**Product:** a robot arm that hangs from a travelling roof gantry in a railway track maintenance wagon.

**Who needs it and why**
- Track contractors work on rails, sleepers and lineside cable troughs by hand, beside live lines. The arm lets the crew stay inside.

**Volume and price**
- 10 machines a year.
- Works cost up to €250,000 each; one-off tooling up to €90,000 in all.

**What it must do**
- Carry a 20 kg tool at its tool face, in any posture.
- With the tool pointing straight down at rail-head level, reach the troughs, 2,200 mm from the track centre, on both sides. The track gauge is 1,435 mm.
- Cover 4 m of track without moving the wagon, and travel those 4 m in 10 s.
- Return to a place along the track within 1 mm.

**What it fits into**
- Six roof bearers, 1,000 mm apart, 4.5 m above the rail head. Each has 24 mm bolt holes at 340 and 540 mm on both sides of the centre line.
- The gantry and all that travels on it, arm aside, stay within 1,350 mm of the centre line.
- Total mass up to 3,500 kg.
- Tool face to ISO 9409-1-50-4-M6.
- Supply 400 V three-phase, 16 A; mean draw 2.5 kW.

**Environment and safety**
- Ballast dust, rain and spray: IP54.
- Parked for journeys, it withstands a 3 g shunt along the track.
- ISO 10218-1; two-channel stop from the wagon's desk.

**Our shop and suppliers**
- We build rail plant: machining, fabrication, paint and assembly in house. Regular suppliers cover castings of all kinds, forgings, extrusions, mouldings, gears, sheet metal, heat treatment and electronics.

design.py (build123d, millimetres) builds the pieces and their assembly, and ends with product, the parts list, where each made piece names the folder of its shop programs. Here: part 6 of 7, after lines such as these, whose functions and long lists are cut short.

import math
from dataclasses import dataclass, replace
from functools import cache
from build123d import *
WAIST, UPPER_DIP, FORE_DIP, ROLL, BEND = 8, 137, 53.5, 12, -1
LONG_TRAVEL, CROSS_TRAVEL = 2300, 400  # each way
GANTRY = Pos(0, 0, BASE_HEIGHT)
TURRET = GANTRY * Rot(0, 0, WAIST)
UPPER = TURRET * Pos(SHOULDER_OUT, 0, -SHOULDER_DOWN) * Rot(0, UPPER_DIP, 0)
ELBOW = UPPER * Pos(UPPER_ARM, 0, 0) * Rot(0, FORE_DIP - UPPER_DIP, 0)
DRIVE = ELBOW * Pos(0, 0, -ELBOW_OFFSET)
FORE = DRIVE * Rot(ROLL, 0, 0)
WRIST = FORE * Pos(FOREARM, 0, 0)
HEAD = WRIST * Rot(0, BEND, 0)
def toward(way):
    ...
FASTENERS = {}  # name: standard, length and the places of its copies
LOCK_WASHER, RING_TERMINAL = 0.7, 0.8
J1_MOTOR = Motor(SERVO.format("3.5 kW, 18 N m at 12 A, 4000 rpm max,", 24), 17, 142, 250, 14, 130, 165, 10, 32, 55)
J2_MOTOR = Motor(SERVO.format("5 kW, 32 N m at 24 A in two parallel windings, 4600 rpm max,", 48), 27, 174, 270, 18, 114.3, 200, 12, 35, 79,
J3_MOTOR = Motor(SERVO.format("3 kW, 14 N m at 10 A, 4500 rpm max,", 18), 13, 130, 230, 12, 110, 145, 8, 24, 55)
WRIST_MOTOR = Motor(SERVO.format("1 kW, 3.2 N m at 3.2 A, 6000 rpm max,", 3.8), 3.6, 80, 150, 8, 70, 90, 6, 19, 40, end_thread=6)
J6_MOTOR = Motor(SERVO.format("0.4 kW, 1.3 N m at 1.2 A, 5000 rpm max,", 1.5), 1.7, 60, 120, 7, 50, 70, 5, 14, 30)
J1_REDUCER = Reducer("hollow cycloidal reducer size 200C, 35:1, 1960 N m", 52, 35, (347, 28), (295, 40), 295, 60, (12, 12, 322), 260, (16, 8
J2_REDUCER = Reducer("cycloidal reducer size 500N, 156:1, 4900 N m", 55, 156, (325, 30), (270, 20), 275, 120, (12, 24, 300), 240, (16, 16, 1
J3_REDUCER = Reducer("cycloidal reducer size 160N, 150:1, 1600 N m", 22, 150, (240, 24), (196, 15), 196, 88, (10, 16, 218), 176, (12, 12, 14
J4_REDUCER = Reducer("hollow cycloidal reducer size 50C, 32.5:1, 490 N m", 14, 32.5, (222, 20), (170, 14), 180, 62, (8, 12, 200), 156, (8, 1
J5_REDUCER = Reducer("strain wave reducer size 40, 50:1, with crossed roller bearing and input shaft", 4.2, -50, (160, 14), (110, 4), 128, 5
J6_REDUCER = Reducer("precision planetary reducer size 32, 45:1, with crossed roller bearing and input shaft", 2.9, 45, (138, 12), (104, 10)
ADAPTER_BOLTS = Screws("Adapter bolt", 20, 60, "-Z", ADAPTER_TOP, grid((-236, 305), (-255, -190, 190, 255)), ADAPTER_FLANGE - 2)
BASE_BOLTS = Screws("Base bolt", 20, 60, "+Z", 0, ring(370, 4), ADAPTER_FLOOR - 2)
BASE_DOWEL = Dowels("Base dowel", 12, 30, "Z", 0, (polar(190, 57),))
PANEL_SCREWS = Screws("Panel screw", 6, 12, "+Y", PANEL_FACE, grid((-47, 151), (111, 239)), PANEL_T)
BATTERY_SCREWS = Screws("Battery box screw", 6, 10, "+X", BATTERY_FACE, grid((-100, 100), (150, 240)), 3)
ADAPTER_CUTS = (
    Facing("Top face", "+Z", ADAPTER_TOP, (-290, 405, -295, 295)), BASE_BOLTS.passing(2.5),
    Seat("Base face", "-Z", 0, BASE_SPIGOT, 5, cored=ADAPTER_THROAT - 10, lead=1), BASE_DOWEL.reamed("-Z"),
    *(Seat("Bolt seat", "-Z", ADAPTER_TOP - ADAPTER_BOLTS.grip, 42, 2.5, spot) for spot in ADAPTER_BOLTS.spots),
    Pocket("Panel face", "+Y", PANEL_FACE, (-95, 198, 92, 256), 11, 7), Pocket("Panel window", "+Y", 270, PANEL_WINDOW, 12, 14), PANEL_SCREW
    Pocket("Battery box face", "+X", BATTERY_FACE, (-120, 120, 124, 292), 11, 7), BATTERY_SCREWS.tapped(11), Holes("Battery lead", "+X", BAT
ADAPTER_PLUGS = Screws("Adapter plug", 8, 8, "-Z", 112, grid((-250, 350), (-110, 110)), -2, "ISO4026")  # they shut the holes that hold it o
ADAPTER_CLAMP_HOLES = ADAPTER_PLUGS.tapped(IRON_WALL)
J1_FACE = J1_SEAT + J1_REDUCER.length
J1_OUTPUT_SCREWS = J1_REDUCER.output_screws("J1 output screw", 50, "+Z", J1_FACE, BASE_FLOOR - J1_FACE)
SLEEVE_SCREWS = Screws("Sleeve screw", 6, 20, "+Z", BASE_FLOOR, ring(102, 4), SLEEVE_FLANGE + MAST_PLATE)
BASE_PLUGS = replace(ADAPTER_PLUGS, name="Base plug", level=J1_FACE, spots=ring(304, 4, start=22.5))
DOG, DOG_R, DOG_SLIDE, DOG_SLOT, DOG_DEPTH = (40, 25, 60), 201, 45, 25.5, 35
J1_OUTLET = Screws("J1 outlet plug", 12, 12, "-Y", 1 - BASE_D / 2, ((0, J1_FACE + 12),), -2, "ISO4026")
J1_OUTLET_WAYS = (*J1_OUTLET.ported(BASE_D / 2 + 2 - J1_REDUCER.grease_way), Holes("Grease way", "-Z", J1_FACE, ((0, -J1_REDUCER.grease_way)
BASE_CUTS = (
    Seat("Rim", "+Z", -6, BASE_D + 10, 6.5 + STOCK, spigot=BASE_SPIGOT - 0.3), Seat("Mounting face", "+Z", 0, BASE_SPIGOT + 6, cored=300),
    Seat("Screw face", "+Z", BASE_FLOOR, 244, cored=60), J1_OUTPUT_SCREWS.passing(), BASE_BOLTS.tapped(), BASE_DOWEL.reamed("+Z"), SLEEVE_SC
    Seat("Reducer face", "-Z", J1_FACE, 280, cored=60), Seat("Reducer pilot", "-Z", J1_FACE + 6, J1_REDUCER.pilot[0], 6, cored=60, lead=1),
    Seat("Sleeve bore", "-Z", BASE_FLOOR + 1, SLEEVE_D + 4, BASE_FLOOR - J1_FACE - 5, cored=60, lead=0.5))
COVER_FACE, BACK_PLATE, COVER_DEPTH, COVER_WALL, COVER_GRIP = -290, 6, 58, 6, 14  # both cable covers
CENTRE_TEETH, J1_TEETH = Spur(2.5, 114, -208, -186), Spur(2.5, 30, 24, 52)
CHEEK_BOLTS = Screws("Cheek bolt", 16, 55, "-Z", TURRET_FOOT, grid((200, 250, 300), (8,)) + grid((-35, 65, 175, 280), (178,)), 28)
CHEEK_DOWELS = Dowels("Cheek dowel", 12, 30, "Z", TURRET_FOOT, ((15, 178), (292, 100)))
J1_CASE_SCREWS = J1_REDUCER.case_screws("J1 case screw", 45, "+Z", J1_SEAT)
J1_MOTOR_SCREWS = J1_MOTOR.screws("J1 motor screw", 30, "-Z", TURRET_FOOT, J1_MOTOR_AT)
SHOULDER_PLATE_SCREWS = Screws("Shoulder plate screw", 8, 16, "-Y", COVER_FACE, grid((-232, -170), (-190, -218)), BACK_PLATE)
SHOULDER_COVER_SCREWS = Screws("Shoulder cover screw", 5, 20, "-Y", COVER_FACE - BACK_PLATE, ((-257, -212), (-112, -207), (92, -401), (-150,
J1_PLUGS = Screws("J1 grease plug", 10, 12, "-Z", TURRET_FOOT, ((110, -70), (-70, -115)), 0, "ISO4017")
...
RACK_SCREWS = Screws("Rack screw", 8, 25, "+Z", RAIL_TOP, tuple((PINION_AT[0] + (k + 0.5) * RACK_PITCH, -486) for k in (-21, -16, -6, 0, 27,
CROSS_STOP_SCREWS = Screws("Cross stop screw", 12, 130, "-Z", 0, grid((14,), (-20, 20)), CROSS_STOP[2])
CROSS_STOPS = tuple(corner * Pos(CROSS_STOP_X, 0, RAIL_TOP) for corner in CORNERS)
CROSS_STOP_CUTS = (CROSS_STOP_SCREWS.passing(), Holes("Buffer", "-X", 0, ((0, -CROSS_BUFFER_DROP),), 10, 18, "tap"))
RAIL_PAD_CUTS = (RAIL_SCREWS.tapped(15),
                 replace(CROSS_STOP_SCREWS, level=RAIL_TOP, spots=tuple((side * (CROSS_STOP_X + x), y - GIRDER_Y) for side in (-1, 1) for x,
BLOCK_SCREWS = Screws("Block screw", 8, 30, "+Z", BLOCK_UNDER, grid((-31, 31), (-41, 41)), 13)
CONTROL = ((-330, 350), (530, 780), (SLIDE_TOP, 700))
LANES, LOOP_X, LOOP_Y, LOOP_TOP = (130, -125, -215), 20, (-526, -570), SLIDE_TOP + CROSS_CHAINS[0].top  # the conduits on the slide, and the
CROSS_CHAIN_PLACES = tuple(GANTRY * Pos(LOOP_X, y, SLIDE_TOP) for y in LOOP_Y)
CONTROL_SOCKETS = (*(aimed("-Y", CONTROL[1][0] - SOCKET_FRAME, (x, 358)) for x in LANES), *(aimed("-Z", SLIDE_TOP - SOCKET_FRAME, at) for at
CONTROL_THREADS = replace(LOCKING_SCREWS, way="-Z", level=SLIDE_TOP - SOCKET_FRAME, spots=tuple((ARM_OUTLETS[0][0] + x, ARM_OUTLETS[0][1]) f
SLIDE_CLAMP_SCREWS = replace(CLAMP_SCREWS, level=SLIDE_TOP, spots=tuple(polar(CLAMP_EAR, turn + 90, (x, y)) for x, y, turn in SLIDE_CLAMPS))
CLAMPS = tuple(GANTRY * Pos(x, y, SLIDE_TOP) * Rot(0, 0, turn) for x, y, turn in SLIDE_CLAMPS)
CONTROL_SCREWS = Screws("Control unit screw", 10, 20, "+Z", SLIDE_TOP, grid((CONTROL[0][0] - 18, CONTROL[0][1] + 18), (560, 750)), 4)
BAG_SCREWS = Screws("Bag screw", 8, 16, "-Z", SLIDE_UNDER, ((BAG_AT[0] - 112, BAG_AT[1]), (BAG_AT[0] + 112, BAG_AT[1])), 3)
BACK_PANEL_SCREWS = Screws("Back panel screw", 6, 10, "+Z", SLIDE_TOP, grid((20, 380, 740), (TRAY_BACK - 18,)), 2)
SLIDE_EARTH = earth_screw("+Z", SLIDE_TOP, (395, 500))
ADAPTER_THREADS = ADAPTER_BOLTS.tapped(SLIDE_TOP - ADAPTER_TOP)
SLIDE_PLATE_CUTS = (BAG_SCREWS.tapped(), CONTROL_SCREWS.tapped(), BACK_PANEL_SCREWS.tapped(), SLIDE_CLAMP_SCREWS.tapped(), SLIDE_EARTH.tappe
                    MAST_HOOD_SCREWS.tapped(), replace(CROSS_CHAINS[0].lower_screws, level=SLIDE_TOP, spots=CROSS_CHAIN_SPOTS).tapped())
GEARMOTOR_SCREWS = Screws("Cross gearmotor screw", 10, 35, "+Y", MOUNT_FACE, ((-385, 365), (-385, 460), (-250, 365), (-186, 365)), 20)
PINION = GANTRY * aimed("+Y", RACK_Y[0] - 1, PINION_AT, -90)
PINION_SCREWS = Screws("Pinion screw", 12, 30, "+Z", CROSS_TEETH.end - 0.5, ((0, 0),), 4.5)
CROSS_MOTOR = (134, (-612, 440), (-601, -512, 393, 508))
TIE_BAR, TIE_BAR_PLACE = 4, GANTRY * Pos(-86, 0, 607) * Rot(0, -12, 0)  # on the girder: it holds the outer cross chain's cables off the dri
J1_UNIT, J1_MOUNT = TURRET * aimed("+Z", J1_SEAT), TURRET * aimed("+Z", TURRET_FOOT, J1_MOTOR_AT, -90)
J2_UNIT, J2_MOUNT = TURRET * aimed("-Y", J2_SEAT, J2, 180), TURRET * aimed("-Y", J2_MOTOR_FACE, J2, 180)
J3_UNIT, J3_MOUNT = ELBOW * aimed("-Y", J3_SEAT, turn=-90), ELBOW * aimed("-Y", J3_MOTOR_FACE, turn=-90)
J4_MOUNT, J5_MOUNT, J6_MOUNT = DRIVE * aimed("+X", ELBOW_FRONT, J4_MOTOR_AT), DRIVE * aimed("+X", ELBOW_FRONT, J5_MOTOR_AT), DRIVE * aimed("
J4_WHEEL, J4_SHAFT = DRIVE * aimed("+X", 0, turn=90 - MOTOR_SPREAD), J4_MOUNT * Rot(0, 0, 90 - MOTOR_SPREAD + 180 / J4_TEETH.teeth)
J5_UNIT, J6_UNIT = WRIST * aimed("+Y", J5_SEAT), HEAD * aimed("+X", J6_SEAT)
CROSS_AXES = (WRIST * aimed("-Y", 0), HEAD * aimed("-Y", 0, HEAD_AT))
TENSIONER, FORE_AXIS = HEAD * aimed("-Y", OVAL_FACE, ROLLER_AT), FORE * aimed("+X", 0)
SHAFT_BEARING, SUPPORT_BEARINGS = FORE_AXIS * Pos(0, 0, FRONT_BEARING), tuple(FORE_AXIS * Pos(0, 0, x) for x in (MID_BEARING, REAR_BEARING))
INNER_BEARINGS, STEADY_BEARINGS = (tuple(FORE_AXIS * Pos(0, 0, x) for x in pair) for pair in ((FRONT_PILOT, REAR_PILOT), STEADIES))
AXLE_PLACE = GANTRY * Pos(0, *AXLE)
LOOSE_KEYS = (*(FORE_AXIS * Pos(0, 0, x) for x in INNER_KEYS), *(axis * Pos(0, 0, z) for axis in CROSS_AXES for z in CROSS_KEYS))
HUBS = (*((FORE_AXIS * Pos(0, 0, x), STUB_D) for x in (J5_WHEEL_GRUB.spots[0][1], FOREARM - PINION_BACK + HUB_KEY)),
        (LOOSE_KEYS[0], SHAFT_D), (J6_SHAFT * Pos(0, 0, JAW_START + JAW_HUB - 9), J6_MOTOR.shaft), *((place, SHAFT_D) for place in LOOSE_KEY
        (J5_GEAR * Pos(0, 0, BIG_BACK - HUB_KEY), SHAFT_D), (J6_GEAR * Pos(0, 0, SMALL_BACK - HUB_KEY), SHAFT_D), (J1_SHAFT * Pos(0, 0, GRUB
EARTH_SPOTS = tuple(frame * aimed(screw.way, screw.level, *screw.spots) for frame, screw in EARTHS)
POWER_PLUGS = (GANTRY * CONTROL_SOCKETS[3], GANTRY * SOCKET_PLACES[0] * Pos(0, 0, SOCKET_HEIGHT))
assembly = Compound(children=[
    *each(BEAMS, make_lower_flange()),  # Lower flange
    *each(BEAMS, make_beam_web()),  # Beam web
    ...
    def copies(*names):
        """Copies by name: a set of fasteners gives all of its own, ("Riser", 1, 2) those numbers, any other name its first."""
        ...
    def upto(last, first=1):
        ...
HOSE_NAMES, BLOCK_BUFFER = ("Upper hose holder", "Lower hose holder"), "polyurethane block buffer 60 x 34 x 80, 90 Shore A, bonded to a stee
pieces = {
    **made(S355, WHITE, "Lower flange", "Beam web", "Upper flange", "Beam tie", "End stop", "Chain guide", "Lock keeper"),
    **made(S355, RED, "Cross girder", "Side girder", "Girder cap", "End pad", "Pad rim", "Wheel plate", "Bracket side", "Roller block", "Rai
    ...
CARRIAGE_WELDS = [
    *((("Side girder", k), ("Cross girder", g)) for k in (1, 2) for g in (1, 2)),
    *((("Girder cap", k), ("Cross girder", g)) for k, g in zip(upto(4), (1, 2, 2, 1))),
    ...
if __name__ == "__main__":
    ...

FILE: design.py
    SLIDE_WELDS = [(name, "Slide plate") for name in (*(("Riser", k) for k in upto(4)), "Motor mount", "Left end", "Right end", "End gusset", "Guard bar", "Short guard bar", "Tray post")] + [("Tray tab", "Left end")]
    BEAM_WELDS = [*(((flange, k), ("Beam web", k)) for k in (1, 2) for flange in ("Lower flange", "Upper flange")),
                  *((("Beam tie", k), ("Upper flange", n)) for k in (1, 2) for n in (1, 2)), *((("Chain guide", k), ("Lower flange", 2)) for k in (1, 2)),
                  *((("Lock keeper", k), ("Lower flange", k)) for k in (1, 2))]
    SMALL_WELDS = [*((name, "Drive beam") for name in ("Upper rib", "Lower rib", "Torque arm")), ("Mast foot", "Mast tube"), ("Mast cap", "Mast tube"), ("Mast hood flange", "Mast hood"), ("Mast hood lid", "Mast hood")]
    bodies = {
        "roof": copies("Lower flange"),
        "carriage": [*dict.fromkeys(copies(*(name for pair in CARRIAGE_WELDS for name in pair))), *copies(
            ("Wheel pin", *upto(4)), ("Wheel bearing inner", *upto(8)), ("Wheel spacer", *upto(4)), ("End washer", *upto(8)), "Wheel screw", "Wheel pin screw",
            ("Roller stud", *upto(8)), ("Roller nut", *upto(8)), ("Earth screw", 2), ("Lock washer", 2), "Pad screw", "Distance sensor", "Sensor screw", "Lock screw",
            "Terminal box", "Terminal box screw", ("Guide rail", 1, 2), "Rail screw", "Rack", "Rack screw", ("Cross stop", *upto(4)), "Cross stop screw", ("Cross buffer", *upto(4)),
            "Supply chain bracket", "Chain bracket screw", "Jack screw", ("Spring seat", 3, 4), *((name, 1, 2) for name in ("Cross chain bracket", "Rocker pin", "Rocker shim", "Rocker nut", "Jack nut", "Tyre spring")))],
        "rocker": copies("Drive beam", "Upper rib", "Lower rib", "Drive beam bolt", "Hood screw", "Flange bearing screw", "Travel gearmotor", "Torque arm", "Torque bush", "Torque bush sleeve", "Torque arm screw",
                         "Torque arm washer", ("Rocker bush", *upto(4)), "Spring seat screw", *((name, 1, 2) for name in ("Drive arm", "Front buffer", "Wheel hood", "Flange bearing", "Spring seat"))),
        "axle": copies("Drive axle", "Travel hollow shaft", "Axle screw", "Hub screw", "Axle collar screw", ("Axle key", 1, 2, 3),
                       *((name, 1, 2) for name in ("Axle washer", "Axle collar", "Flange bearing insert", "Drive wheel hub", "Drive tyre"))),
        **{f"wheel {k}": copies(("Running wheel", k), ("Wheel bearing outer", 2 * k - 1, 2 * k)) for k in upto(4)},
        **{f"roller {k}": copies(("Roller ring", k)) for k in upto(8)}, **{f"transport lock {k}": copies(("Lock pin", k)) for k in (1, 2)},
        "slide": copies("Slide plate", *(name for name, _ in SLIDE_WELDS), ("Guide block", *upto(4)), "Block screw", "Back panel", "Back panel screw", "Cross gearmotor", "Cross gearmotor screw",
                        "Control unit", "Control unit screw", "Chain bag", "Bag screw", "Adapter", "Adapter bolt", "Connector panel", "Panel screw", "Power socket", "Signal socket", "Socket screw",
                        ("Standoff", *upto(4)), "Encoder board", "Board screw", "Battery box", "Battery box screw", ("Power plug", 1, 2), "Plug locking screw", "Control chain", "Travel chain", ("Chain screw", *upto(6, 3)), "Base", "Base bolt", "Base dowel",
                        "Adapter plug", "Base plug", "J1 outlet plug", *HOSE_NAMES, ("Earth screw", 3), ("Lock washer", 3),
                        "Mast foot", "Mast tube", "Mast cap", ("Mast grommet", 1, 2), "Mast hood", "Mast hood flange", "Mast hood lid", "Mast hood screw",
                        "Cable sleeve", "Sleeve screw", "J1 reducer carrier", "J1 output screw", ("Cable clamp", *upto(len(CLAMPS))), "Clamp screw"),
        "cross pinion": copies("Cross output shaft", "Cross pinion", "Pinion screw", ("End washer", 9)),
        "turret": copies("Turret", "J1 reducer case", "J1 case screw", "Sleeve seal", "J1 grease plug", "J1 motor", "J1 encoder", "J1 motor screw", "Shoulder cheek", "Cheek bolt", "Cheek dowel",
                         "J2 grease plug", "J2 motor", "J2 encoder", "J2 motor screw", "J2 reducer case", "J2 case screw", "Guard ring", "Guard ring screw", ("J2 stop buffer", 1, 2),
                         "J2 stop screw", "Shoulder plate", "Shoulder plate screw", "Shoulder cover", "Shoulder cover screw", "Waist clip", ("J1 stop pad", 1, 2), ("J1 stop plate", 1, 2)),
        "J1 dog": copies("Stop dog"),
        "J1 centre gear": copies("J1 reducer input", "Centre gear", "Centre gear screw"), "J1 rotor": copies("J1 rotor", "J1 pinion", ("Set screw", 11)),
        "J2 rotor": copies("J2 rotor", "J2 reducer input"), "J3 rotor": copies("J3 rotor", "J3 reducer input"),
        "upper arm": copies("Upper arm", "J2 reducer carrier", "J2 output screw", "Hub lid", "Hub lid screw", "Arm cover", "Arm cover screw", "J3 reducer carrier", "J3 output screw", ("Arm clip", 1, 2, 3),
                            ("Earth screw", 4), ("Lock washer", 4), "J2 clamp ring", "J3 clamp ring", "J2 outlet plug", "J3 outlet plug", "J3 stop dog", "J3 dog screw", "J3 dog dowel"),
        "elbow": copies("Elbow housing", "J3 reducer case", "J3 case screw", "J3 grease plug", "J3 motor", "J3 encoder", "J3 motor screw", ("J3 stop buffer", 1, 2), "J3 stop screw", "Elbow plate",
                        "Elbow plate screw", "Elbow cover", "Elbow cover screw", "Hatch lid", "Hatch screw", ("Arm clip", 4), "Gear case", "Gear case bolt", "Gear case dowel", "Motor plate",
                        "Motor plate screw", ("Wrist motor", 1, 2), ("Wrist encoder", 1, 2), "J4 motor screw", "J5 motor screw", "J6 motor", "J6 encoder", "Motor spacer", "J6 motor screw",
                        "J4 reducer case", "J4 case screw", "J4 grease plug", "J4 drain plug"),
        "J4 gear": copies("J4 gear", "J4 gear screw", "J4 reducer input"), "J4 rotor": copies("Wrist rotor", "J4 pinion", "Rotor washer", ("Rotor screw", 1)),
        "J5 rotor": copies(("Wrist rotor", 2), "J5 pinion", ("Rotor washer", 2), ("Rotor screw", 2)),
        "forearm": copies("J4 reducer carrier", "Output ring", "J4 output screw", "Forearm collar", "Forearm screw", "Forearm tube", ("Forearm lug", 1, 2), "Forearm cone", "Shaft support",
                          "Support screw", "Quill", "Quill screw", "Quill circlip", "Shaft bearing outer", ("Support bearing outer", 1, 2), "Wrist body", "Wrist screw", "J5 reducer case", "J5 case screw", "Trunnion",
                          ("Trunnion screw", *upto(4)), ("Cross bearing outer", 1, 2), "Cheek bearing inner", "Cheek circlip", "J5 grease plug",
                          "Ring seal", "Ring circlip", "Support O-ring", "Quill seal", ("Shaft seal", 3)),
        "middle shaft": copies("Middle shaft", "Rear stub", "Front stub", "J5 gear", "J5 mitre pinion", "Mitre shim", "Shaft bearing inner", "Pilot circlip",
                               *((name, 1, 2) for name in ("Support bearing inner", "Pilot bearing outer", "Steady bearing outer", "Steady ring", "Stub key", "Stub circlip", "Set screw", "Shaft seal", "Support circlip"))),
        "inner shaft": copies("Inner shaft", "J6 rotor", "Motor coupling hub", "Coupling spider", "Shaft coupling hub", "J6 mitre pinion", "Mitre spacer", "Shaft end washer", "Shaft end screw",
                              ("Pilot bearing inner", 1, 2), ("Steady bearing inner", 1, 2), ("Steady circlip", *upto(5)), ("Key", 1, 2), ("Set screw", 3, 4)),
        "belt roller": copies("Belt roller"),
        "J5 input": copies("J5 wave generator", "J5 mitre gear", ("Gear shim", 4), ("Set screw", 9)), "J6 input": copies("J6 reducer input", ("J6 mitre pinion", 2), ("Gear shim", 3), ("Set screw", 10)),
        **{f"cross shaft {k}": copies(("Cross shaft", k), ("J6 mitre gear", k), ("Wrist pulley", k), ("Cross bearing inner", 2 * k - 1, 2 * k), ("Key", 2 * k + 1, 2 * k + 2),
                                      ("Gear shim", k), ("Set screw", 2 * k + 3, 2 * k + 4)) for k in (1, 2)},
        "head": copies("Wrist head", "J5 flexspline", "Drive cheek", "J5 output screw", "Drive cheek screw", "Drive cheek dowel", "Wrist lid", "Wrist lid screw", "Belt cheek", "Belt cheek screw",
                       "Belt cover", "Belt cover screw", "Cheek bearing outer", "J6 belt", ("Trunnion", 2), ("Trunnion screw", *upto(8, 5)), ("Cross bearing outer", 3, 4),
                       "J6 reducer case", "J6 guard", "J6 case screw", "J6 grease plug", "Belt roller core", "Belt roller screw", "Belt cheek dowel", ("Shaft seal", 4)),
        "flange": copies("Tool flange", "J6 reducer carrier", "J6 output screw", "Flange dowel", "Tool coupling", "Tool plate", "Coupling lock", "Tool coupling screw", "Output nose", "Nose screw", "Parking pin"),
    }
    FOREARM_WELDS = [(name, "Forearm tube") for name in ("Forearm collar", "Forearm cone", ("Forearm lug", 1), ("Forearm lug", 2))]  # TIG; the steel frames are MAG welded
    # Inner rings and dowels are drawn at their nominal size: they are transition fits, pushed in with retaining compound
    PRESSED = [*((("Wheel bearing outer", k), ("Running wheel", (k + 1) // 2)) for k in upto(8)), *((("Standoff", k), "Connector panel") for k in upto(4)), ("Sleeve seal", "Turret"),
               ("Shaft bearing outer", "Quill"), ("Shaft bearing inner", "Front stub"), ("Support bearing inner", "Middle shaft"), (("Support bearing outer", 2), "Output ring"),
               *((name, "Middle shaft") for name in ("Front stub", "Rear stub", "Steady ring", ("Steady ring", 2))), ("Pilot bearing outer", "Front stub"), (("Pilot bearing outer", 2), "Rear stub"),
               *(((f"Cross bearing {part}", k), (seat, (k + 1) // 2)) for k in upto(4) for part, seat in (("outer", "Trunnion"), ("inner", "Cross shaft"))),
               ("Cheek bearing inner", "Trunnion"), ("Torque bush", "Torque arm"), *((("Rocker bush", k), ("Drive arm", (k + 1) // 2)) for k in upto(4)),
               ("Ring seal", "Output ring"), ("Quill seal", "Quill"), *((("Shaft seal", k), seat) for k, seat in enumerate(("Rear stub", "Front stub", "Trunnion", ("Trunnion", 2)), 1)),
               ("J3 dog dowel", "Upper arm"), *((("Chain tray pin", k), ("Beam web", 2)) for k in (1, 2)), *((("Belt cheek dowel", k), "Wrist head") for k in (1, 2)),
               ("Base dowel", "Base"), ("Flange dowel", "Tool flange"), *(((dowel, k), seat) for k in (1, 2) for dowel, seat in (("Cheek dowel", "Turret"), ("Gear case dowel", "Gear case"), ("Drive cheek dowel", "Wrist head")))]
    CLIPPED = [("Stub circlip", "Rear stub"), (("Stub circlip", 2), "Front stub"), ("Pilot circlip", "Front stub"), ("Quill circlip", "Quill"), *((("Steady circlip", k), "Inner shaft") for k in upto(5)),
               ("Ring circlip", "Output ring"), ("Cheek circlip", "Trunnion"), *((("Support circlip", k), "Middle shaft") for k in (1, 2))]
    joins = [*([*copies(*pair), "weld"] for pair in (*BEAM_WELDS, *CARRIAGE_WELDS, *SLIDE_WELDS, *FOREARM_WELDS, *SMALL_WELDS)),
             *([*copies(*pair), "press"] for pair in PRESSED), *([*copies(*pair), "snap"] for pair in CLIPPED),
             *([f"J1 stop pad-{k}", other, "glue"] for k in (1, 2) for other in ("Turret-1", f"J1 stop plate-{k}")), *([collar, "Drive axle-1", "clamp"] for collar in copies(("Axle collar", 1, 2)))]

    # ------------------------------------------------------------ joints and gearing
    def along(frame, way="+Z"):
        return tuple((frame * Pos(toward(way) if isinstance(way, str) else Vector(way).normalized())).position - frame.position)

    def spot(frame, *xyz):
        return tuple((frame * Pos(*xyz)).position)

    def hinge(name, on, frame, way="+Z", moves=None, **more):
        return dict(name=name, type="hinge", on=on, moves=moves or name, at=tuple(frame.position), axis=along(frame, way), **more)

    def meshes(follows, drive, ratio, *between, **more):
        return dict(follows=follows, drive=drive, between=copies(*between), **dict(ratio=ratio) if ratio else {}, **more)

    ELBOW_ANGLE = 180 + FORE_DIP - UPPER_DIP
    joints = [
        dict(name="long travel", type="slide", on="roof", moves="carriage", at=spot(GANTRY, 0, 0, TRACK), axis=[0, 1, 0], range=[-LONG_TRAVEL, LONG_TRAVEL]),
        dict(name="cross travel", type="slide", on="carriage", moves="slide", at=spot(GANTRY, 0, 0, RAIL_TOP), axis=[1, 0, 0], range=[-CROSS_TRAVEL, CROSS_TRAVEL]),
        hinge("J1", "slide", J1_UNIT, "+Z", "turret", range=[-180 - WAIST, 180 - WAIST]), hinge("J2", "turret", UPPER, "+Y", "upper arm", range=[dip - UPPER_DIP for dip in J2_DIPS]),
        hinge("J3", "upper arm", ELBOW, "+Y", "elbow", range=[angle - ELBOW_ANGLE for angle in J3_ANGLES]),
        hinge("J4", "elbow", FORE * Pos(J4_SEAT, 0, 0), "+X", "forearm", range=[-200 - ROLL, 200 - ROLL]),
        hinge("J5", "forearm", WRIST, "+Y", "head", range=[-140 - BEND, 140 - BEND]), hinge("J6", "head", J6_UNIT, "+Z", "flange", range=[-450, 450]),
        hinge("rocker", "carriage", GANTRY * Pos(0, *PIVOT), "+X", range=[-1, 1]), hinge("axle", "rocker", AXLE_PLACE, "+X"), hinge("cross pinion", "slide", PINION),
        *(hinge(f"wheel {k}", "carriage", axis * Pos(0, 0, WHEEL_X)) for k, axis in enumerate(WHEEL_AXES, 1)), *(hinge(f"roller {k}", "carriage", axis) for k, axis in enumerate(ROLLERS, 1)),
        hinge("J1 centre gear", "turret", J1_UNIT), hinge("J1 rotor", "turret", J1_MOUNT), hinge("J2 rotor", "turret", J2_MOUNT, "-Z"), hinge("J3 rotor", "elbow", J3_MOUNT),
        hinge("J4 gear", "elbow", J4_WHEEL * Pos(0, 0, J4_SEAT)), hinge("J4 rotor", "elbow", J4_MOUNT), hinge("J5 rotor", "elbow", J5_MOUNT),
        hinge("middle shaft", "forearm", SHAFT_BEARING), hinge("inner shaft", "forearm", INNER_BEARINGS[0]), hinge("J5 input", "forearm", J5_UNIT),
        hinge("cross shaft 1", "forearm", CROSS_AXES[0], "-Z"), hinge("cross shaft 2", "head", CROSS_AXES[1], "-Z"), hinge("J6 input", "head", J6_UNIT), hinge("belt roller", "head", TENSIONER),
        *(dict(name=f"transport lock {k}", type="slide", on="carriage", moves=f"transport lock {k}", at=spot(axis, LOCK_SCREW_X, 0, 0), axis=along(axis, "-X"), range=[0, LOCK_STROKE],
               holds_by=copies(("Lock screw", k), ("Lock pin", k))) for k, axis in enumerate(LOCK_AXES, 1)),
        dict(name="J1 dog", type="slide", on="turret", moves="J1 dog", at=spot(TURRET, 0, DOG_R, DOG_FLOOR), axis=along(TURRET, "+X"), range=[-DOG_SLIDE, DOG_SLIDE])]
    couples = [
        meshes("axle", "long travel", None, "Drive tyre", "Lower flange", friction=True),
        meshes("cross pinion", "cross travel", -360 / math.pi / CROSS_TEETH.pitch, "Cross pinion", "Rack"),
        meshes("J1 centre gear", "J1", J1_REDUCER.ratio, "J1 reducer input", "J1 reducer carrier", unit=True),
        meshes("J1 rotor", "J1 centre gear", -CENTRE_TEETH.teeth / J1_TEETH.teeth, "J1 pinion", "Centre gear"),
        meshes("J2 rotor", "J2", J2_REDUCER.ratio, "J2 reducer input", "J2 reducer carrier", unit=True),
        meshes("J3 rotor", "J3", J3_REDUCER.ratio, "J3 reducer input", "J3 reducer carrier", unit=True),
        meshes("J4 gear", "J4", -J4_REDUCER.ratio, "J4 reducer input", "J4 reducer carrier", unit=True),
        meshes("J4 rotor", "J4 gear", -J4_WHEEL_TEETH.teeth / J4_TEETH.teeth, "J4 pinion", "J4 gear"),
        meshes("J5 input", "J5", J5_REDUCER.ratio, "J5 wave generator", "J5 flexspline", unit=True),
        meshes("middle shaft", "J5 input", 1, "J5 mitre pinion", "J5 mitre gear"), meshes("J5 rotor", "middle shaft", -J5_WHEEL_TEETH.teeth / J5_TEETH.teeth, "J5 pinion", "J5 gear"),
        meshes("J6 input", "J6", J6_REDUCER.ratio, "J6 reducer input", "J6 reducer carrier", unit=True),
        meshes("cross shaft 2", "J6 input", 1, ("J6 mitre gear", 2), ("J6 mitre pinion", 2)),
        meshes("cross shaft 1", "cross shaft 2", None, ("Wrist pulley", 1, 2), belt="J6 belt-1"), meshes("inner shaft", "cross shaft 1", -1, "J6 mitre pinion", "J6 mitre gear")]

    def drive(joint, fixed, moving, rated, peak, speed, **more):
        return dict(joint=joint, by=copies(fixed, moving), rated=rated, peak=peak, speed=speed, brake=True, **more)

    drives = [drive("long travel", "Travel gearmotor", "Travel hollow shaft", 2500, 4000, 500), drive("cross travel", "Cross gearmotor", "Cross output shaft", 2000, 4000, 200),
              drive("J1", "J1 motor", "J1 rotor", 1900, 4000, 175), drive("J2", "J2 motor", "J2 rotor", 4200, 7000, 175), drive("J3", "J3 motor", "J3 rotor", 1600, 2500, 180),
              drive("J4", "Wrist motor", "Wrist rotor", 240, 500, 350), drive("J5", ("Wrist motor", 2), ("Wrist rotor", 2), 220, 500, 360, **{"with": "J4"}),
              drive("J6", "J6 motor", "J6 rotor", 45, 120, 600, **{"with": "J4"})]  # the J6 motor turns with J5 too

    # ------------------------------------------------------------ order of assembly
    # Screws and nuts go in with medium thread lock, plugs with thread sealant; the faces round the grease rooms, the adapter, its panel and the battery box take liquid gasket.
    # The endless J6 belt is laid round its two pulleys on the bench, and goes on slack with them; then the roller is turned against it.
    def put(frame, way, travel, *names):
        return [{"put": copies(*names), "from": along(frame, way), "travel": travel}]

    def led_in(name, *moves):
        """Several straight moves (frame, way, length), from its place outward."""
        return [{"put": copies(name), "path": [[length * c for c in along(frame, way)] for frame, way, length in moves]}]

    def fasten(*names, singly=False):
        """Each fastener goes in along its own axis; those of a set that point the same way in one step."""
        steps = {}
        for copy in copies(*names):
            name, _, number = copy.rpartition("-")
            _, length, places = FASTENERS[name]
            way = along(places[int(number) - 1])
            steps.setdefault((copy if singly else name, *(round(c, 3) for c in way)), {"put": [], "from": way, "travel": length + 5})["put"].append(copy)
        return list(steps.values())

    def bench(name, first, *steps):
        """A group that is built aside."""
        return [{"group": name, "steps": [{"put": copies(*first)}, *sum(steps, [])]}]

    def key(k):
        return put(LOOSE_KEYS[k - 1], "+X", 4, ("Key", k))

    def grub(k):
        return put(HUBS[k - 1][0], "-X", 20, ("Set screw", k))

    def earth(k):
        return put(EARTH_SPOTS[k - 1], "+Z", 10, ("Lock washer", k)) + fasten(("Earth screw", k))

    def roller(k, axis):
        return put(axis, "+Z", 45, ("Roller stud", k), ("Roller ring", k)) + led_in(("Roller nut", k), (axis, "-Z", 22), (INNER_BLOCKS[k - 3], "-Y", 80) if k in (3, 4) else (ROLLER_BLOCKS[(k - 1) % 4], "+X", 80))

    def bearing(name, k):
        return (f"{name} inner", k), (f"{name} outer", k)

    def motor(name, k=1):
        return [(f"{name} {part}", k) for part in ("motor", "rotor", "encoder")]

    def geared(name):
        return [f"{name} reducer {part}" for part in ("case", "carrier", "input")]

    def cartridge(k):
        axis = CROSS_AXES[k - 1]
        return bench(f"cartridge {k}", [("Trunnion", k)], put(axis, "-Z", 25, ("Shaft seal", k + 2)), put(axis, "-Z", 20, *bearing("Cross bearing", 2 * k - 1)), put(axis, "+Z", 20, *bearing("Cross bearing", 2 * k)),
                     put(axis, "+Z", 100, ("Cross shaft", k)), put(axis, "-Z", 30, ("Gear shim", k)), key(2 * k + 1), put(axis, "-Z", 30, ("J6 mitre gear", k)), grub(2 * k + 3), key(2 * k + 2))

    # Until the slide is on, the rear rail hangs finger-tight on its middle screws.
    LAST_RAIL_SCREWS = [len(RAIL_SCREWS.spots) + k for k, (x, _) in enumerate(RAIL_SCREWS.spots, 1) if abs(x) > CROSS_TRAVEL]
    FIRST_RAIL_SCREWS = [k for k in upto(2 * len(RAIL_SCREWS.spots)) if k not in LAST_RAIL_SCREWS]
    order = sum([
        bench("guide", ["Lower flange"], put(GANTRY, "+Z", 50, "Beam web"), put(GANTRY, "+Z", 50, "Upper flange"), put(GANTRY, "+Z", 50, ("Beam tie", 1, 2)),
              *(put(GANTRY, "-Z", 50, (name, 2)) for name in ("Upper flange", "Beam web", "Lower flange")), put(GANTRY, "+Z", 50, ("Chain guide", 1, 2), ("Lock keeper", 1, 2)), earth(1),
              put(GANTRY, "-Z", 20, "Reflector"), fasten("Reflector screw", "Chain tray pin"), put(GANTRY, "+X", 150, "Chain tray"), fasten(CHAIN_TRAY_SCREWS.name)),
        [{"put": ["@guide"]}],
        *(bench(f"wheel {k}", [("Running wheel", k)], put(axis, "-Z", 30, *bearing("Wheel bearing", 2 * k - 1)), put(axis, "+Z", 45, ("Wheel spacer", k)),
                put(axis, "+Z", 30, *bearing("Wheel bearing", 2 * k))) for k, axis in enumerate(WHEEL_AXES, 1)),
        bench("front beam", ["Drive beam"], put(GANTRY, "-Y", 30, "Upper rib", "Lower rib"), put(GANTRY, "+Y", 30, "Torque arm"), put(GANTRY, "-X", 30, "Torque bush", "Torque bush sleeve"),
              put(GANTRY, "-Y", 30, ("Front buffer", 1, 2))),
        *(bench(f"drive arm {k}", [("Drive arm", k)], put(pivot, "+Z", 20, ("Rocker bush", 2 * k - 1)), put(pivot, "-Z", 20, ("Rocker bush", 2 * k)),
                put(GANTRY, "+Y", 20, ("Spring seat", k)), fasten(("Spring seat screw", k))) for k, pivot in enumerate(PIVOTS, 1)),
        bench("rocker", ["Drive axle"], put(GANTRY, "+Y", 20, ("Axle key", 3)), put(GANTRY, "-X", 850, "Travel gearmotor", "Travel hollow shaft"),
              *(put(collar, "+Z", 700, ("Axle collar", k)) for k, collar in enumerate(AXLE_COLLARS, 1)), fasten("Axle collar screw"),
              *(put(end, "+X", 240, ("Flange bearing", k), ("Flange bearing insert", k)) + put(end, "+X", 200, f"@drive arm {k}") for k, end in enumerate(AXLE_ENDS, 1)),
              fasten("Flange bearing screw"), put(GANTRY, "+Y", 20, ("Axle key", 1, 2)),
              *(put(end, "+X", 200, ("Drive wheel hub", k), ("Drive tyre", k)) + put(end, "+X", 20, ("Axle washer", k)) for k, end in enumerate(AXLE_ENDS, 1)), fasten("Axle screw", "Hub screw"),
              put(GANTRY, "-Y", 250, ("Wheel hood", 1, 2)), fasten("Hood screw", singly=True), put(GANTRY, "-Y", 120, "@front beam"), put(GANTRY, "-X", 20, "Torque arm washer"),
              fasten("Drive beam bolt", "Torque arm screw")),
        bench("carriage", ["Cross girder"], put(GANTRY, "+Y", 50, ("Side girder", 1, 2)), put(GANTRY, "+Y", 50, ("Cross girder", 2)), put(GANTRY, "-Z", 50, "Rail pad", "Rear rail pad"),
              put(GANTRY, "+Z", 50, ("Wheel plate", *upto(4)), ("Outer wheel plate", *upto(4)), ("Lock post", 1, 2),
                  ("Roller block", *upto(4)), ("Inner roller block", 1, 2), ("Bracket pin", *upto(4)), ("Rocker lug", *upto(4)), "Chain post"),
              put(GANTRY, "+Z", 20, "Post head", ("Lock guide", 1, 2)), put(GANTRY, "+Z", 200, ("Bracket side", *upto(8))), put(GANTRY, "+Z", 100, ("Drop stop", *upto(4))),
              *(put(turn, way, 40, (name, k, k + 1)) for turn, k in zip(TURNS, (1, 3)) for name, way in (("End pad", "-Y"), ("Pad rim", "-Y"))),
              *(put(turn, "+X", 40, ("Girder cap", k, k + 1)) for turn, k in zip(TURNS, (1, 3))), put(GANTRY, "-Y", 80, ("Jack pad", 1, 2), "Loop anchor", "Tie bar"), fasten("Pad screw"),
              put(GANTRY, "-Z", 50, ("Guide rail", 1, 2), "Rack"), fasten(("Rail screw", *FIRST_RAIL_SCREWS), "Rack screw"), put(GANTRY, "-Y", 50, "Terminal box"), fasten("Terminal box screw"),
              *(put(axis, "-Z", 220, ("Wheel pin", k)) + put(axis, "+Z", 20, ("End washer", k + 4)) for k, axis in enumerate(WHEEL_AXES, 1)), fasten("Wheel pin screw"),
              *(put(axis, "-Z", 70, f"@wheel {k}") + put(axis, "-Z", 20, ("End washer", k)) for k, axis in enumerate(WHEEL_AXES, 1)), fasten("Wheel screw"),
              *(roller(k, axis) for k, axis in enumerate(ROLLERS, 1)), earth(2), *(put(axis, "+X", 180, ("Lock pin", k)) for k, axis in enumerate(LOCK_AXES, 1)), fasten("Lock screw"),
              put(GANTRY, "-Z", 20, "Supply chain bracket", ("Cross chain bracket", 1, 2), "Distance sensor"), fasten("Chain bracket screw", "Sensor screw", "Jack screw"),
              *(put(GANTRY, "-Y", 50, names) for names in (("Jack nut", 1, 2), ("Spring seat", 3, 4), ("Tyre spring", 1, 2))), put(GANTRY, "-Y", 400, "@rocker"),
              *(put(pivot, "+Z", 95, ("Rocker pin", k)) + put(pivot, "-Z", 35, ("Rocker shim", k)) + put(pivot, "-Z", 35, ("Rocker nut", k)) for k, pivot in enumerate(PIVOTS, 1))),
        put(GANTRY, "-Y", 3600, "@carriage"), [{"put": ["Supply chain-1"], "in_place": "threaded"}], fasten(("Chain screw", 1, 2)),  # then the jack screws are run in until the springs measure 82
        *(bench(f"stop {k}", [("End stop", k)], put(stop, "-Y", 25, ("Stop buffer", k))) + put(stop, "+Z", 30, f"@stop {k}") for k, stop in enumerate(END_STOPS, 1)), fasten("End stop bolt"),
        bench("slide", ["Slide plate"], *(put(GANTRY, "+Z", 200, name) for name, _ in SLIDE_WELDS), put(GANTRY, "+Z", 30, ("Cable clamp", *upto(len(CLAMPS))), "Control chain", "Travel chain"),
              fasten("Clamp screw", ("Chain screw", *upto(6, 3))),
              put(GANTRY, "+Z", 200, ("Guide block", *upto(4)), "Back panel", "Control unit"), fasten("Block screw", "Back panel screw", "Control unit screw"), earth(3), put(GANTRY, "-Z", 20, *HOSE_NAMES)),
        put(GANTRY, "+X", 1600, "@slide"), fasten(("Rail screw", *LAST_RAIL_SCREWS)),  # the slide is run from end to end, and the rear rail's screws are tightened behind it
        bench("cross drive", ["Cross gearmotor", "Cross output shaft"], put(GANTRY, "+Y", 45, "Cross pinion"), put(GANTRY, "+Y", 20, ("End washer", 9)), fasten("Pinion screw")),
        put(GANTRY, "-Y", 200, "@cross drive"), fasten(("Cross gearmotor screw", 1, 2), singly=True), put(GANTRY, "+Y", 240, ("Cross gearmotor screw", 3, 4)),
        *(bench(f"cross stop {k}", [("Cross stop", k)], put(stop, "-X", 25, ("Cross buffer", k))) + put(stop, "-Z", 30, f"@cross stop {k}") for k, stop in enumerate(CROSS_STOPS, 1)),
        fasten("Cross stop screw"), put(GANTRY, "-Z", 30, "Chain bag"), fasten("Bag screw"),
        bench("J1 reducer", geared("J1"), put(TURRET, "-Z", 20, "Centre gear"), fasten("Centre gear screw")), bench("base", ["Base"], fasten("Base plug", "J1 outlet plug")),
        bench("mast", ["Mast tube"], put(GANTRY, "-Z", 20, "Mast foot"), put(GANTRY, "+Z", 20, "Mast cap"), put(GANTRY, "+Z", 20, ("Mast grommet", 1, 2))),
        bench("mast hood", ["Mast hood"], put(GANTRY, "-Z", 20, "Mast hood flange"), put(GANTRY, "+Z", 20, "Mast hood lid")),
        bench("waist", ["Turret"], put(TURRET, "+Z", 200, "@J1 reducer"), fasten("J1 case screw"),
              led_in("Stop dog", (TURRET, "+X", DOG_PAD_X + DOG[0]), (TURRET, "+Z", 40)), put(TURRET, "+Z", 40, ("J1 stop pad", 1, 2), ("J1 stop plate", 1, 2)),
              put(GANTRY, "+Z", 80, "@base"), fasten("J1 output screw", "Base dowel"), put(GANTRY, "+Z", 250, "Cable sleeve"), put(TURRET, "-Z", 20, "Sleeve seal"),
              put(GANTRY, "+Z", 50, "Adapter"), fasten("Base bolt", "Adapter plug"),
              put(GANTRY, "+Z", 380, "@mast"), put(GANTRY, "+Z", 400, "Sleeve screw")),
        put(GANTRY, "-Z", 400, "@waist"), fasten("Adapter bolt", singly=True), fasten("J1 grease plug", "Cheek dowel"), put(TURRET, "-Z", 50, "Shoulder cheek", "Waist clip"),
        led_in(("Cheek bolt", 1, 2, 3), (TURRET, "-Z", 60), (TURRET, "-Y", 420)), fasten(("Cheek bolt", *upto(7, 4)), "J2 grease plug"),
        bench("J1 motor", motor("J1"), put(J1_MOUNT, "+Z", 60, "J1 pinion"), grub(11)), put(TURRET, "-Z", 80, "@J1 motor"), fasten("J1 motor screw"),
        put(TURRET, "-Y", 100, *geared("J2")), fasten("J2 case screw"), put(TURRET, "-Y", 150, "Guard ring", ("J2 stop buffer", 1, 2)), fasten("Guard ring screw", "J2 stop screw"),
        put(TURRET, "+Y", 100, *motor("J2")), fasten("J2 motor screw"),
        bench("upper arm", ["Upper arm"], fasten("J3 dog dowel", "J2 outlet plug", "J3 outlet plug"), put(UPPER, "+Y", 30, "J3 stop dog"), fasten("J3 dog screw")),
        put(UPPER, "-Y", 200, "@upper arm"), put(UPPER, "-Y", 160, "J2 clamp ring"), fasten("J2 output screw"), put(UPPER, "-Y", 160, "Hub lid", ("Arm clip", 1, 2, 3)), fasten("Hub lid screw"), earth(4),
        bench("elbow", ["Elbow housing"], put(ELBOW, "-Y", 120, *geared("J3")), put(ELBOW, "-Y", 30, ("J3 stop buffer", 1, 2)), fasten("J3 case screw", "J3 stop screw", "J3 grease plug"),
              put(ELBOW, "+Y", 160, *motor("J3")), fasten("J3 motor screw"), put(ELBOW, "+Y", 220, ("Arm clip", 4))),
        put(ELBOW, "+Y", 200, "@elbow"), put(UPPER, "-Y", 120, "J3 clamp ring"), fasten("J3 output screw"),
        bench("inner shaft", ["Inner shaft"], *(put(FORE, way, 520, *names) for way, k, clips in (("-X", 1, (2, 1)), ("+X", 2, (3, 4)))
                                                for names in ([("Steady circlip", clips[0])], bearing("Steady bearing", k), [("Steady circlip", clips[1])], [("Steady ring", k)]))),
        bench("front stub", ["Front stub"], put(FORE, "-X", 20, ("Shaft seal", 2))),
        bench("quill", ["Quill"], put(FORE, "+X", 45, "Quill seal"), put(FORE, "+X", 30, *bearing("Shaft bearing", 1)), put(FORE, "+X", 20, "Quill circlip")),
        bench("shafts", ["Middle shaft"], *(put(FORE, "+X", 590, *names) for names in (["Support circlip"], bearing("Support bearing", 1), [("Support circlip", 2)])),
              put(FORE, "-X", 1380, "@inner shaft"), put(FORE, "+X", 130, "@front stub"), put(FORE, "-X", 390, "Rear stub"),
              put(FORE, "+X", 240, "@quill"), put(FORE, "+X", 60, ("Stub circlip", 2), ("Steady circlip", 5)), put(FORE, "+X", 40, *bearing("Pilot bearing", 1)), put(FORE, "+X", 30, "Pilot circlip"),
              put(FORE, "-X", 45, *bearing("Pilot bearing", 2)), put(FORE, "-X", 40, "Shaft seal"), put(FORE, "+X", 60, "Mitre shim"), put(FORE, "+X", 30, "Mitre spacer"),
              led_in(("Stub key", 2), (FORE, "+Y", 4.5), (FORE, "+X", 40)), key(2), put(FORE, "+X", 60, "J5 mitre pinion"), grub(2),
              put(FORE, "+X", 30, "J6 mitre pinion"), put(FORE, "+X", 10, "Shaft end washer"), fasten("Shaft end screw")),
        bench("J4 drive", ["Gear case"], put(DRIVE, "+X", 60, *geared("J4")), fasten("J4 case screw"), put(DRIVE, "-X", 80, "J4 gear"), fasten("J4 gear screw", "Gear case dowel", "J4 grease plug", "J4 drain plug"),
              bench("ring", ["Output ring"], put(FORE, "-X", 90, "Ring seal"), put(FORE, "+X", 30, *bearing("Support bearing", 2)), put(FORE, "+X", 20, "Ring circlip")),
              put(FORE, "+X", 80, "@ring"), fasten("J4 output screw")),
        *(bench(f"{name} motor", motor("Wrist", k), put(DRIVE, "+X", 50, f"{name} pinion"), put(DRIVE, "+X", 40, ("Rotor washer", k)), put(DRIVE, "+X", 55, ("Rotor screw", k))) for k, name in ((1, "J4"), (2, "J5"))),
        bench("J6 motor", motor("J6"), put(DRIVE, "+X", 40, "Motor coupling hub"), grub(4), put(DRIVE, "+X", 70, "Motor spacer")),
        bench("forearm", ["Forearm tube"], put(FORE, "+X", 220, "Shaft support"), fasten("Support screw"), put(FORE, "-X", 30, "Forearm collar"), put(FORE, "+X", 30, "Forearm cone"),
              put(FORE, "-Z", 20, ("Forearm lug", 1, 2)), put(FORE, "-X", 600, "Support O-ring"), put(FORE, "+X", 1200, "@shafts"), fasten("Quill screw"),
              put(FORE, "-X", 230, "@J4 drive"), fasten("Forearm screw"), led_in("Stub key", (FORE, "+Y", 6), (FORE, "-X", 60)), put(FORE, "-X", 90, "J5 gear"), grub(1),
              put(FORE, "-X", 40, "Stub circlip"), key(1), put(FORE, "-X", 30, "Shaft coupling hub"), grub(3), put(FORE, "-X", 20, "Coupling spider"),
              put(DRIVE, "-X", 60, "Motor plate"), fasten("Motor plate screw"), *(put(DRIVE, "-X", 90, f"@{name} motor") + fasten(f"{name} motor screw") for name in ("J4", "J5", "J6"))),
        put(DRIVE, "+X", 250, "@forearm"), fasten("Gear case bolt"),
        cartridge(1), bench("J5 reducer", ["J5 reducer case", "J5 flexspline", "J5 wave generator"], put(WRIST, "-Y", 30, ("Gear shim", 4)), put(WRIST, "-Y", 30, "J5 mitre gear"), grub(9)),
        put(WRIST, "+X", 260, "Wrist body"), fasten("Wrist screw", singly=True), put(WRIST, "+Y", 50, "@J5 reducer"), put(WRIST, "-Y", 50, "@cartridge 1"), fasten("J5 case screw", "J5 grease plug", ("Trunnion screw", *upto(4))),
        cartridge(2), bench("J6 reducer", geared("J6"), put(HEAD, "-X", 30, ("Gear shim", 3)), put(HEAD, "-X", 30, ("J6 mitre pinion", 2)), grub(10)),
        bench("head", ["Wrist head"], put(HEAD, "-Y", 70, "@cartridge 2"), put(HEAD, "+X", 70, "@J6 reducer"), fasten(("Trunnion screw", *upto(8, 5)), "Drive cheek dowel", "J6 grease plug"),
              put(HEAD, "+X", 60, "J6 guard"), fasten("J6 case screw"), put(HEAD, "+Y", 20, "Drive cheek"), fasten("Drive cheek screw")),
        put(HEAD, "+Y", 250, "@head"), fasten("J5 output screw"), put(HEAD, "+Y", 20, "Wrist lid"), fasten("Wrist lid screw"),
        put(HEAD, "-Y", 60, *bearing("Cheek bearing", 1)), put(HEAD, "-Y", 60, "Cheek circlip"), put(HEAD, "-Y", 60, "Belt cheek"), fasten("Belt cheek screw"), put(HEAD, "-Y", 35, "Belt cheek dowel"),
        bench("belt", [("Wrist pulley", 1, 2)], [{"put": ["J6 belt-1"], "in_place": "wound"}]), put(HEAD, "-Y", 40, "@belt"), grub(6), grub(8),
        put(HEAD, "-Y", 40, "Belt roller core", "Belt roller"), fasten("Belt roller screw"), put(HEAD, "-Y", 50, "Belt cover"), fasten("Belt cover screw"),
        put(HEAD, "+X", 20, "Tool flange"), fasten("J6 output screw", "Flange dowel"), put(HEAD, "+X", 30, "Tool coupling", "Tool plate", "Coupling lock"), fasten("Tool coupling screw"),
        put(HEAD, "+X", 20, "Output nose"), fasten("Nose screw"), put(HEAD, "-X", 20, "Parking pin"),
        bench("panel", ["Connector panel"], put(GANTRY, "+Y", 20, ("Standoff", *upto(4)), "Power socket", "Signal socket"), put(GANTRY, "-Y", 20, "Encoder board"), fasten("Socket screw", "Board screw")),
        put(TURRET, "-Y", 30, "Shoulder plate", "Elbow plate"), fasten("Shoulder plate screw", "Elbow plate screw"),
        put(GANTRY, "+X", 30, "Battery box"), put(GANTRY, "+Y", 50, "@panel"), fasten("Battery box screw", "Panel screw"), put(GANTRY, "+Z", 430, "@mast hood"), fasten("Mast hood screw"),
        led_in("Arm cover", (UPPER, "-Y", 8), (UPPER, "+Z", 350)), put(TURRET, "-Y", 40, "Shoulder cover", "Elbow cover"), put(ELBOW, "+Y", 20, "Hatch lid"),
        fasten("Arm cover screw", "Shoulder cover screw", "Elbow cover screw", "Hatch screw"),
        *(put(plug, "+Z", 20, ("Power plug", k)) + put(plug, "+Z", 110, ("Plug locking screw", 2 * k - 1, 2 * k)) for k, plug in enumerate(POWER_PLUGS, 1)),
    ], [])

    # ------------------------------------------------------------ wiring
    # 400 V, three phases, 16 A: from the wagon by the Supply chain to the isolator and 16 A breaker in the terminal box, and by the Control feed chain to the control unit.
    # Earth: by the leading PE contact of each plug; each motor by a core of its own; beams, carriage, slide and upper arm each by a lead and a screw of their own.
    # 24 V, 0.5 A, from the control unit: the two channels of the wagon's stop buttons, in the same two chains; they drop the amplifiers' contactors and all brakes.
    # Safety Ethernet, in the same two chains: the wagon's desk and its teach pendant, with enabling switch, start, reset and mode key.
    # Motors, up to 400 V, each from its own amplifier in the control unit: J1 12 A, J2 24 A, J3 10 A, J4 and J5 3.2 A, J6 1.2 A by the Arm feed and the Arm harness;
    #   J2's two windings take 12 A each, by contacts, cores and a plug of their own; at top speed the back EMF of J1, J2 and J3 is 352, 367 and 381 V;
    #   long travel 3.5 A by the Travel feed chain and the Travel motor leads; cross travel 2 A by the Cross motor leads.
    # 24 V, 6 A in all: one brake output of the control unit for each of the eight brakes, beside its motor's cores.
    # 5 V, 0.2 A, from the control unit: the two gantry encoders. 24 V, 0.1 A: the distance sensor. Each has a screened data pair to its own input.
    # 24 V, 0.15 A, to the encoder board, which makes 5 V, 0.6 A, for the arm's six encoders and fuses each; 4.8 V reach the wrist.
    # 4.5 V, 0.2 mA, from the battery: a pair of its own to the backup pins of each of the six, which only count turns while the supply is off.
    PHASES = (("U", "brown"), ("V", "black"), ("W", "grey"), ("PE", "green-yellow"))
    SERVO_PINS = "126345"  # M23 and M17 power sockets: U, V, W, the leading earth contact, brake + and -
    SERVO_LEADS = (("J1", 4, 12, 0.9), ("J2", 4, 12, 1.2), ("J3", 2.5, 10, 0.8), ("J4", 0.5, 3.2, 0.5), ("J5", 0.5, 3.2, 0.5), ("J6", 0.5, 1.2, 0.4), ("J2b", 4, 12, 0))  # winding, mm2, motor amps, brake amps
    SERVO_JACKETS = {0.5: 6.7, 4: 12.2}  # with the two brake cores of 0.5 mm2

    def at(frame, xyz, way, word="along", **more):
        return {"at": spot(frame, *xyz), word: along(frame, way), **more}

    def led(frame, *points):
        return [list(spot(frame, *xyz)) for xyz in points]

    def hood_plug(on, socket, pins, **more):
        return at(GANTRY * socket, (0, 0, 0), "+Z", "out", on=on, by=f"heavy-duty {pins}", row=along(socket, "+X"), amps=16, keyed="coding pins", **more)

    def panel_end(name, k, pins):
        return at(GANTRY * SOCKET_PLACES[k - 1], (0, 0, -12), "-Z", "out", on="Connector panel-1", drawn=f"{name} socket-1", by=f"heavy-duty {pins}", amps=(16, 10)[k - 1], fitted_in_place=True)

    def power_plug(k, on):
        return at(POWER_PLUGS[k - 1], (0, 0, PLUG_HEIGHT), "+Z", "out", on=on, drawn=f"Power plug-{k}", by="heavy-duty 41", amps=16)

    def clamp(k):
        return at(CLAMPS[k - 1], (0, 0, CLAMP_AXIS), "+X", by=f"Cable clamp-{k}")

    def earth_end(k, way):
        return at(EARTH_SPOTS[k - 1], (0, 0, LOCK_WASHER), way, "out", on=f"Earth screw-{k}", by="ring M6", row=along(EARTH_SPOTS[k - 1]))

    def earth_lead(name, k, way, source, length, *points):
        return dict(name=f"{name} earth", after=f"Earth screw-{k}", ends=dict(source=source, frame=earth_end(k, way)), runs=[["source", length, *led(GANTRY, *points), "frame"]],
                    wires=[["PE", "source.1", "frame.1", "4 mm2 flex green-yellow"]])

    def conduit(*via):
        return dict(via=list(via), cover="conduit 18")

    def sleeve(*via):
        return dict(via=list(via), cover="sleeve")

    def tied(*via):
        return dict(via=list(via), cover="ties")

    def chain_ties(chain, place, lower, upper, **when):
        return dict(low=at(place, (CHAIN_TIE, 0, 18), "+X", tie=lower, **when), top=at(place, (CHAIN_TIE, 0, chain.top - 15), "+X", tie=upper))

    def in_chain(chain):
        return dict(via=["low", chain.length - 2 * CHAIN_TIE, "top"], chain=True)

    def cable(kind, start, end, cores, first=1, other=None):
        """Cores on pins in a row; an earth core that comes last takes the plug's PE contact."""
        pin = lambda k, base: "PE" if k == len(cores) - 1 and cores[k][0] == "PE" else str(base + k)
        return {"kind": kind, "from": start, "to": end, "cores": [[net, pin(k, first), pin(k, other or first), colour, amps] for k, (net, colour, amps) in enumerate(cores)]}

    def phases(name, amps):
        return [("PE", colour, 0) if phase == "PE" else (f"{name} {phase}", colour, amps) for phase, colour in PHASES]

    def brake(name, amps):
        return [(f"{name} brake+", "red", amps), (f"{name} brake-", "blue", amps)]

    def mains(start, end):
        stop = [(f"Stop {k}", colour, 0.5) for k, colour in zip((11, 12, 21, 22), ("white", "brown", "green", "yellow"))]
        command = [(net, colour, 0.02) for net, colour in (("TD+", "yellow"), ("TD-", "orange"), ("RD+", "white"), ("RD-", "blue"))]  # on a screened module of the plug
        return [cable("4x2.5 chain cable", start, end, phases("400V", 16)), cable("4x0.75 chain cable", start, end, stop, 5), cable("4x0.34 screened Profinet chain cable", start, end, command, 9)]

    def data_cable(name, supply, start, end, first, other=None):
        cores = [(f"{name} {net}", colour, 0.1) for net, colour in ((supply, "brown"), ("0V", "white"), ("A", "green"), ("B", "yellow"))]
        return cable("4x0.25 screened chain cable", start, end, cores, first, other)

    def axis_cables(name, amps, start, ends, other=None):
        return [cable("4x1.5 screened chain cable", start, ends[0], phases(name, amps), 1, other), cable("2x0.75 chain cable", start, ends[1], brake(name, 0.9), 5, other),
                data_cable(name, "5V", start, ends[2], 7, other)]

    GLANDS = ("motor", "brake", "encoder")

    def gland_ends(on, unit):
        return {name: at(GANTRY, xyz, "+X", "out", on=on, by="lead") for name, xyz in zip(GLANDS, glands(*unit))}

    def cross_feed(name, k, pins, riser, length, corner, cables, **ties):
        holds = dict(front=clamp(1 + k), rear=clamp(4 + k), **ties,
                     **chain_ties(CROSS_CHAINS[k - 1], CROSS_CHAIN_PLACES[k - 1], f"{name} chain-1", f"Cross chain bracket-{k}", after="Clamp screw-1"))
        return dict(name=f"{name} feed", after="Chain bag-1", cables=cables, holds=holds,
                    ends=dict(box=hood_plug("Terminal box-1", BOX_SOCKETS[k - 1], pins), unit=hood_plug("Control unit-1", CONTROL_SOCKETS[k - 1], pins, fitted_in_place=True)),
                    runs=[sleeve("box", *riser, "top"), in_chain(CROSS_CHAINS[k - 1]),
                          conduit("low", length, *led(GANTRY, *corner), "front", 515, "rear", 137, "unit")])

    SERVOS = (("J1 motor-1", J1_MOUNT, J1_MOTOR), ("J2 motor-1", J2_MOUNT, J2_MOTOR), ("J3 motor-1", J3_MOUNT, J3_MOTOR),
              ("Wrist encoder-1", J4_MOUNT, WRIST_MOTOR), ("Wrist encoder-2", J5_MOUNT, WRIST_MOTOR), ("J6 encoder-1", J6_MOUNT, J6_MOTOR))
    servo_plugs = {f"{kind}{n}": at(mount, mouth, out, "out", on=on, by=f"{ {26: 'M23', 19: 'M17', 13: 'M12'}[d]} {pins}", keyed="length of the branch",
                                    **dict(after="J6 motor screw-1") if n > 3 else {})
                   for n, (on, mount, unit) in enumerate(SERVOS, 1) for kind, pins, (mouth, out, d) in zip("mew", (6, 8, 6), unit.sockets)}
    POWER_CORES = [(net, f"{colour} {max(size, 0.75)} mm2", load) for name, size, amps, _ in SERVO_LEADS for net, colour, load in phases(name, amps)]
    BRAKE_CORES = [core for name, _, _, amps in SERVO_LEADS if amps for core in brake(name, amps)]
    SIGNAL_CORES = [*((f"A{n}", "green", 0.02) for n in upto(6)), ("+24V", "red", 0.15), ("GND", "black", 0.1), *((f"B{n}", "yellow", 0.02) for n in upto(6)), ("SENSE", "white", 0.01), ("GND", "black", 0.1)]
    FIRST_BRAKE_PIN = 29

    def servo_cores(n):
        name, _, amps, hold = SERVO_LEADS[n - 1]
        cores = [*phases(name, amps), *((net, f"{colour} 0.5 mm2", load) for net, colour, load in brake(name, hold) if hold)]
        pins = [*upto(4 * n, 4 * n - 3), FIRST_BRAKE_PIN + 2 * n - 2, FIRST_BRAKE_PIN + 2 * n - 1]
        return [[net, str(pin), contact, colour, load] for (net, colour, load), pin, contact in zip(cores, pins, SERVO_PINS)]

    def servo_cable(n):
        (_, size, _, hold), cores = SERVO_LEADS[n - 1], servo_cores(n)
        return {"kind": f"{len(cores)}x{size} robot cable 600 V", "d": SERVO_JACKETS[size], "from": "power", "to": f"m{n}" if hold else "w2", "cores": cores}

    # A sheathed cable of J3's size would be too stiff for shoulder and elbow: it has fine-stranded single cores, in the harness's sleeve and in a shrink tube at its plug.
    J3_WIRES = [[net, f"power.{pin}", f"m3.{contact}", f"{colour} flex 600 V" if "mm2" in colour else f"{SERVO_LEADS[2][1]} mm2 flex 600 V {colour}", load] for net, pin, contact, colour, load in servo_cores(3)]

    def encoder_cable(n):
        plug, row, first = ("near", 6, 3 * n - 2) if n < 3 else ("far", 12, 3 * n - 8)
        pairs = (((f"A{n}", "green"), (f"B{n}", "yellow"), 0.02), ((f"V{n}", "brown"), ("GND", "white"), 0.1), (("BACKUP", "pink"), ("GND", "grey"), 0.001))
        return {"kind": "6x0.14 screened robot cable, twisted pairs", "from": plug, "to": f"e{n}",
                "cores": [[net, str(first + k + side * row), str(2 * k + side + 1), colour, amps] for k, (*pair, amps) in enumerate(pairs) for side, (net, colour) in enumerate(pair)]}

    def branches(n, hold, lengths, frame, power, encoder):
        lead = [hold, lengths[0], *led(frame, *power), f"m{n}"]
        return [dict(via=lead, cover="shrink") if n == 3 else lead, [hold, lengths[1], *led(frame, *encoder), f"e{n}"]]

    def wrist_branches(n, lengths, y, rise):
        return branches(n, "bay", lengths, ELBOW, *([(52, y / 3 - 16, -205), *((x, y, z + side * 10) for x, z in rise)] for side in (-1, 1)))

    HARNESS_Y, PLATE_Y = ARM_MOUTH[0], COVER_FACE - BACK_PLATE - 10
    harnesses = [
        earth_lead("Beam", 1, "+Y", at(BEAMS[1], (BEAM_EARTH.spots[0][0], BEAM_LENGTH / 2, BEAM_FLANGE + 15), "-Y", "out", by="open"), 92),
        earth_lead("Carriage", 2, "-Y", at(GANTRY, (BOX[0][1], -500, 740), "+X", "out", on="Terminal box-1", by="lead"), 140),
        earth_lead("Slide", 3, "+Y", at(GANTRY, (CONTROL[0][1], 600, 375), "+X", "out", on="Control unit-1", by="lead"), 130),
        dict(name="Supply", after="End stop bolt-1", cables=mains("wagon", "box"),
             holds=dict(bar=at(GANTRY, (*SUPPLY_TIE, CHAIN_TOP + 10), "+X", tie="Post head-1"), **chain_ties(LONG_CHAIN, LONG_CHAIN_PLACE, "Supply chain-1", "Supply chain bracket-1")),
             ends=dict(wagon=at(LONG_CHAIN_PLACE, (-140, 0, 18), "+X", "out", by="open"), box=hood_plug("Terminal box-1", BOX_SOCKETS[2], 13)),
             runs=[conduit("wagon", 96, "low"), in_chain(LONG_CHAIN),
                   sleeve("top", 178, *led(GANTRY, (-360, -530, 1026), (-342, -570, 1034)), "bar", 350, *led(GANTRY, (-258, -580, 1030), (-205, -560, 970), (-170, -520, 880)), "box")]),
        cross_feed("Control", 1, 13, [300, *led(GANTRY, (-122, -512, 700), (-100, -526, 605))], 535, [(-72, -505, 352), (-76, -455, 362), (70, -300, 348)], mains("box", "unit")),
        cross_feed("Travel", 2, 15, [243, *led(GANTRY, (-118, -512, 750), (-106, -545, 675)), "bar", 108], 475, [(-100, -545, 350), (-113, -460, 362), (-122, -300, 348)],
                   [*axis_cables("Travel", 3.5, "box", ["unit"] * 3), data_cable("Sensor", "24V", "box", "unit", 11)], bar=at(TIE_BAR_PLACE, (-11, LOOP_Y[1], 0), "+Z", tie="Tie bar-1", after="Sensor screw-1")),
        dict(name="Travel motor", after="Chain bag-1", cables=[*axis_cables("Travel", 3.5, "box", GLANDS, 1), data_cable("Sensor", "24V", "box", "sensor", 11, 1)],
             holds=dict(head=at(GANTRY, (*SENSOR_TIE, CHAIN_TOP - 4), "-Y", tie="Post head-1")),
             ends=dict(box=hood_plug("Terminal box-1", BOX_SOCKETS[3], 15), sensor=at(GANTRY, SENSOR_LEAD, "-Z", "out", on="Distance sensor-1", by="lead"), **gland_ends("Travel gearmotor-1", TRAVEL_MOTOR)),
             runs=[*(["box", length, *led(GANTRY, (105, -590, 1000), (115, -700, 960), (x, -742, z)), name] for name, length, x, z in zip(GLANDS, (510, 465, 420), (185, 168, 152), (850, 872, 895))),
                   ["box", 215, *led(GANTRY, (65, -545, 1005)), "head", 385, *led(GANTRY, (62, -722, 1008), (72, -800, 930), (40, -812, 862)), "sensor"]]),
        dict(name="Cross motor", after="Cross gearmotor screw-1", cables=axis_cables("Cross", 2, "unit", GLANDS, 1), holds=dict(corner=clamp(1), front=clamp(4), rear=clamp(7)),
             ends=dict(unit=hood_plug("Control unit-1", CONTROL_SOCKETS[2], 11, after="Control unit screw-1"), **gland_ends("Cross gearmotor-1", CROSS_MOTOR)),
             runs=[conduit("unit", 137, "rear", 515, "front", 435, *led(GANTRY, (-262, -280, 345), (-385, -335, 345)), "corner"),
                   *(["corner", length, *led(GANTRY, (x - 12, -630, 345), (x, -712, z)), name] for name, length, x, z in zip(GLANDS, (335, 365, 410), (-428, -416, -406), (372, 385, 400)))]),
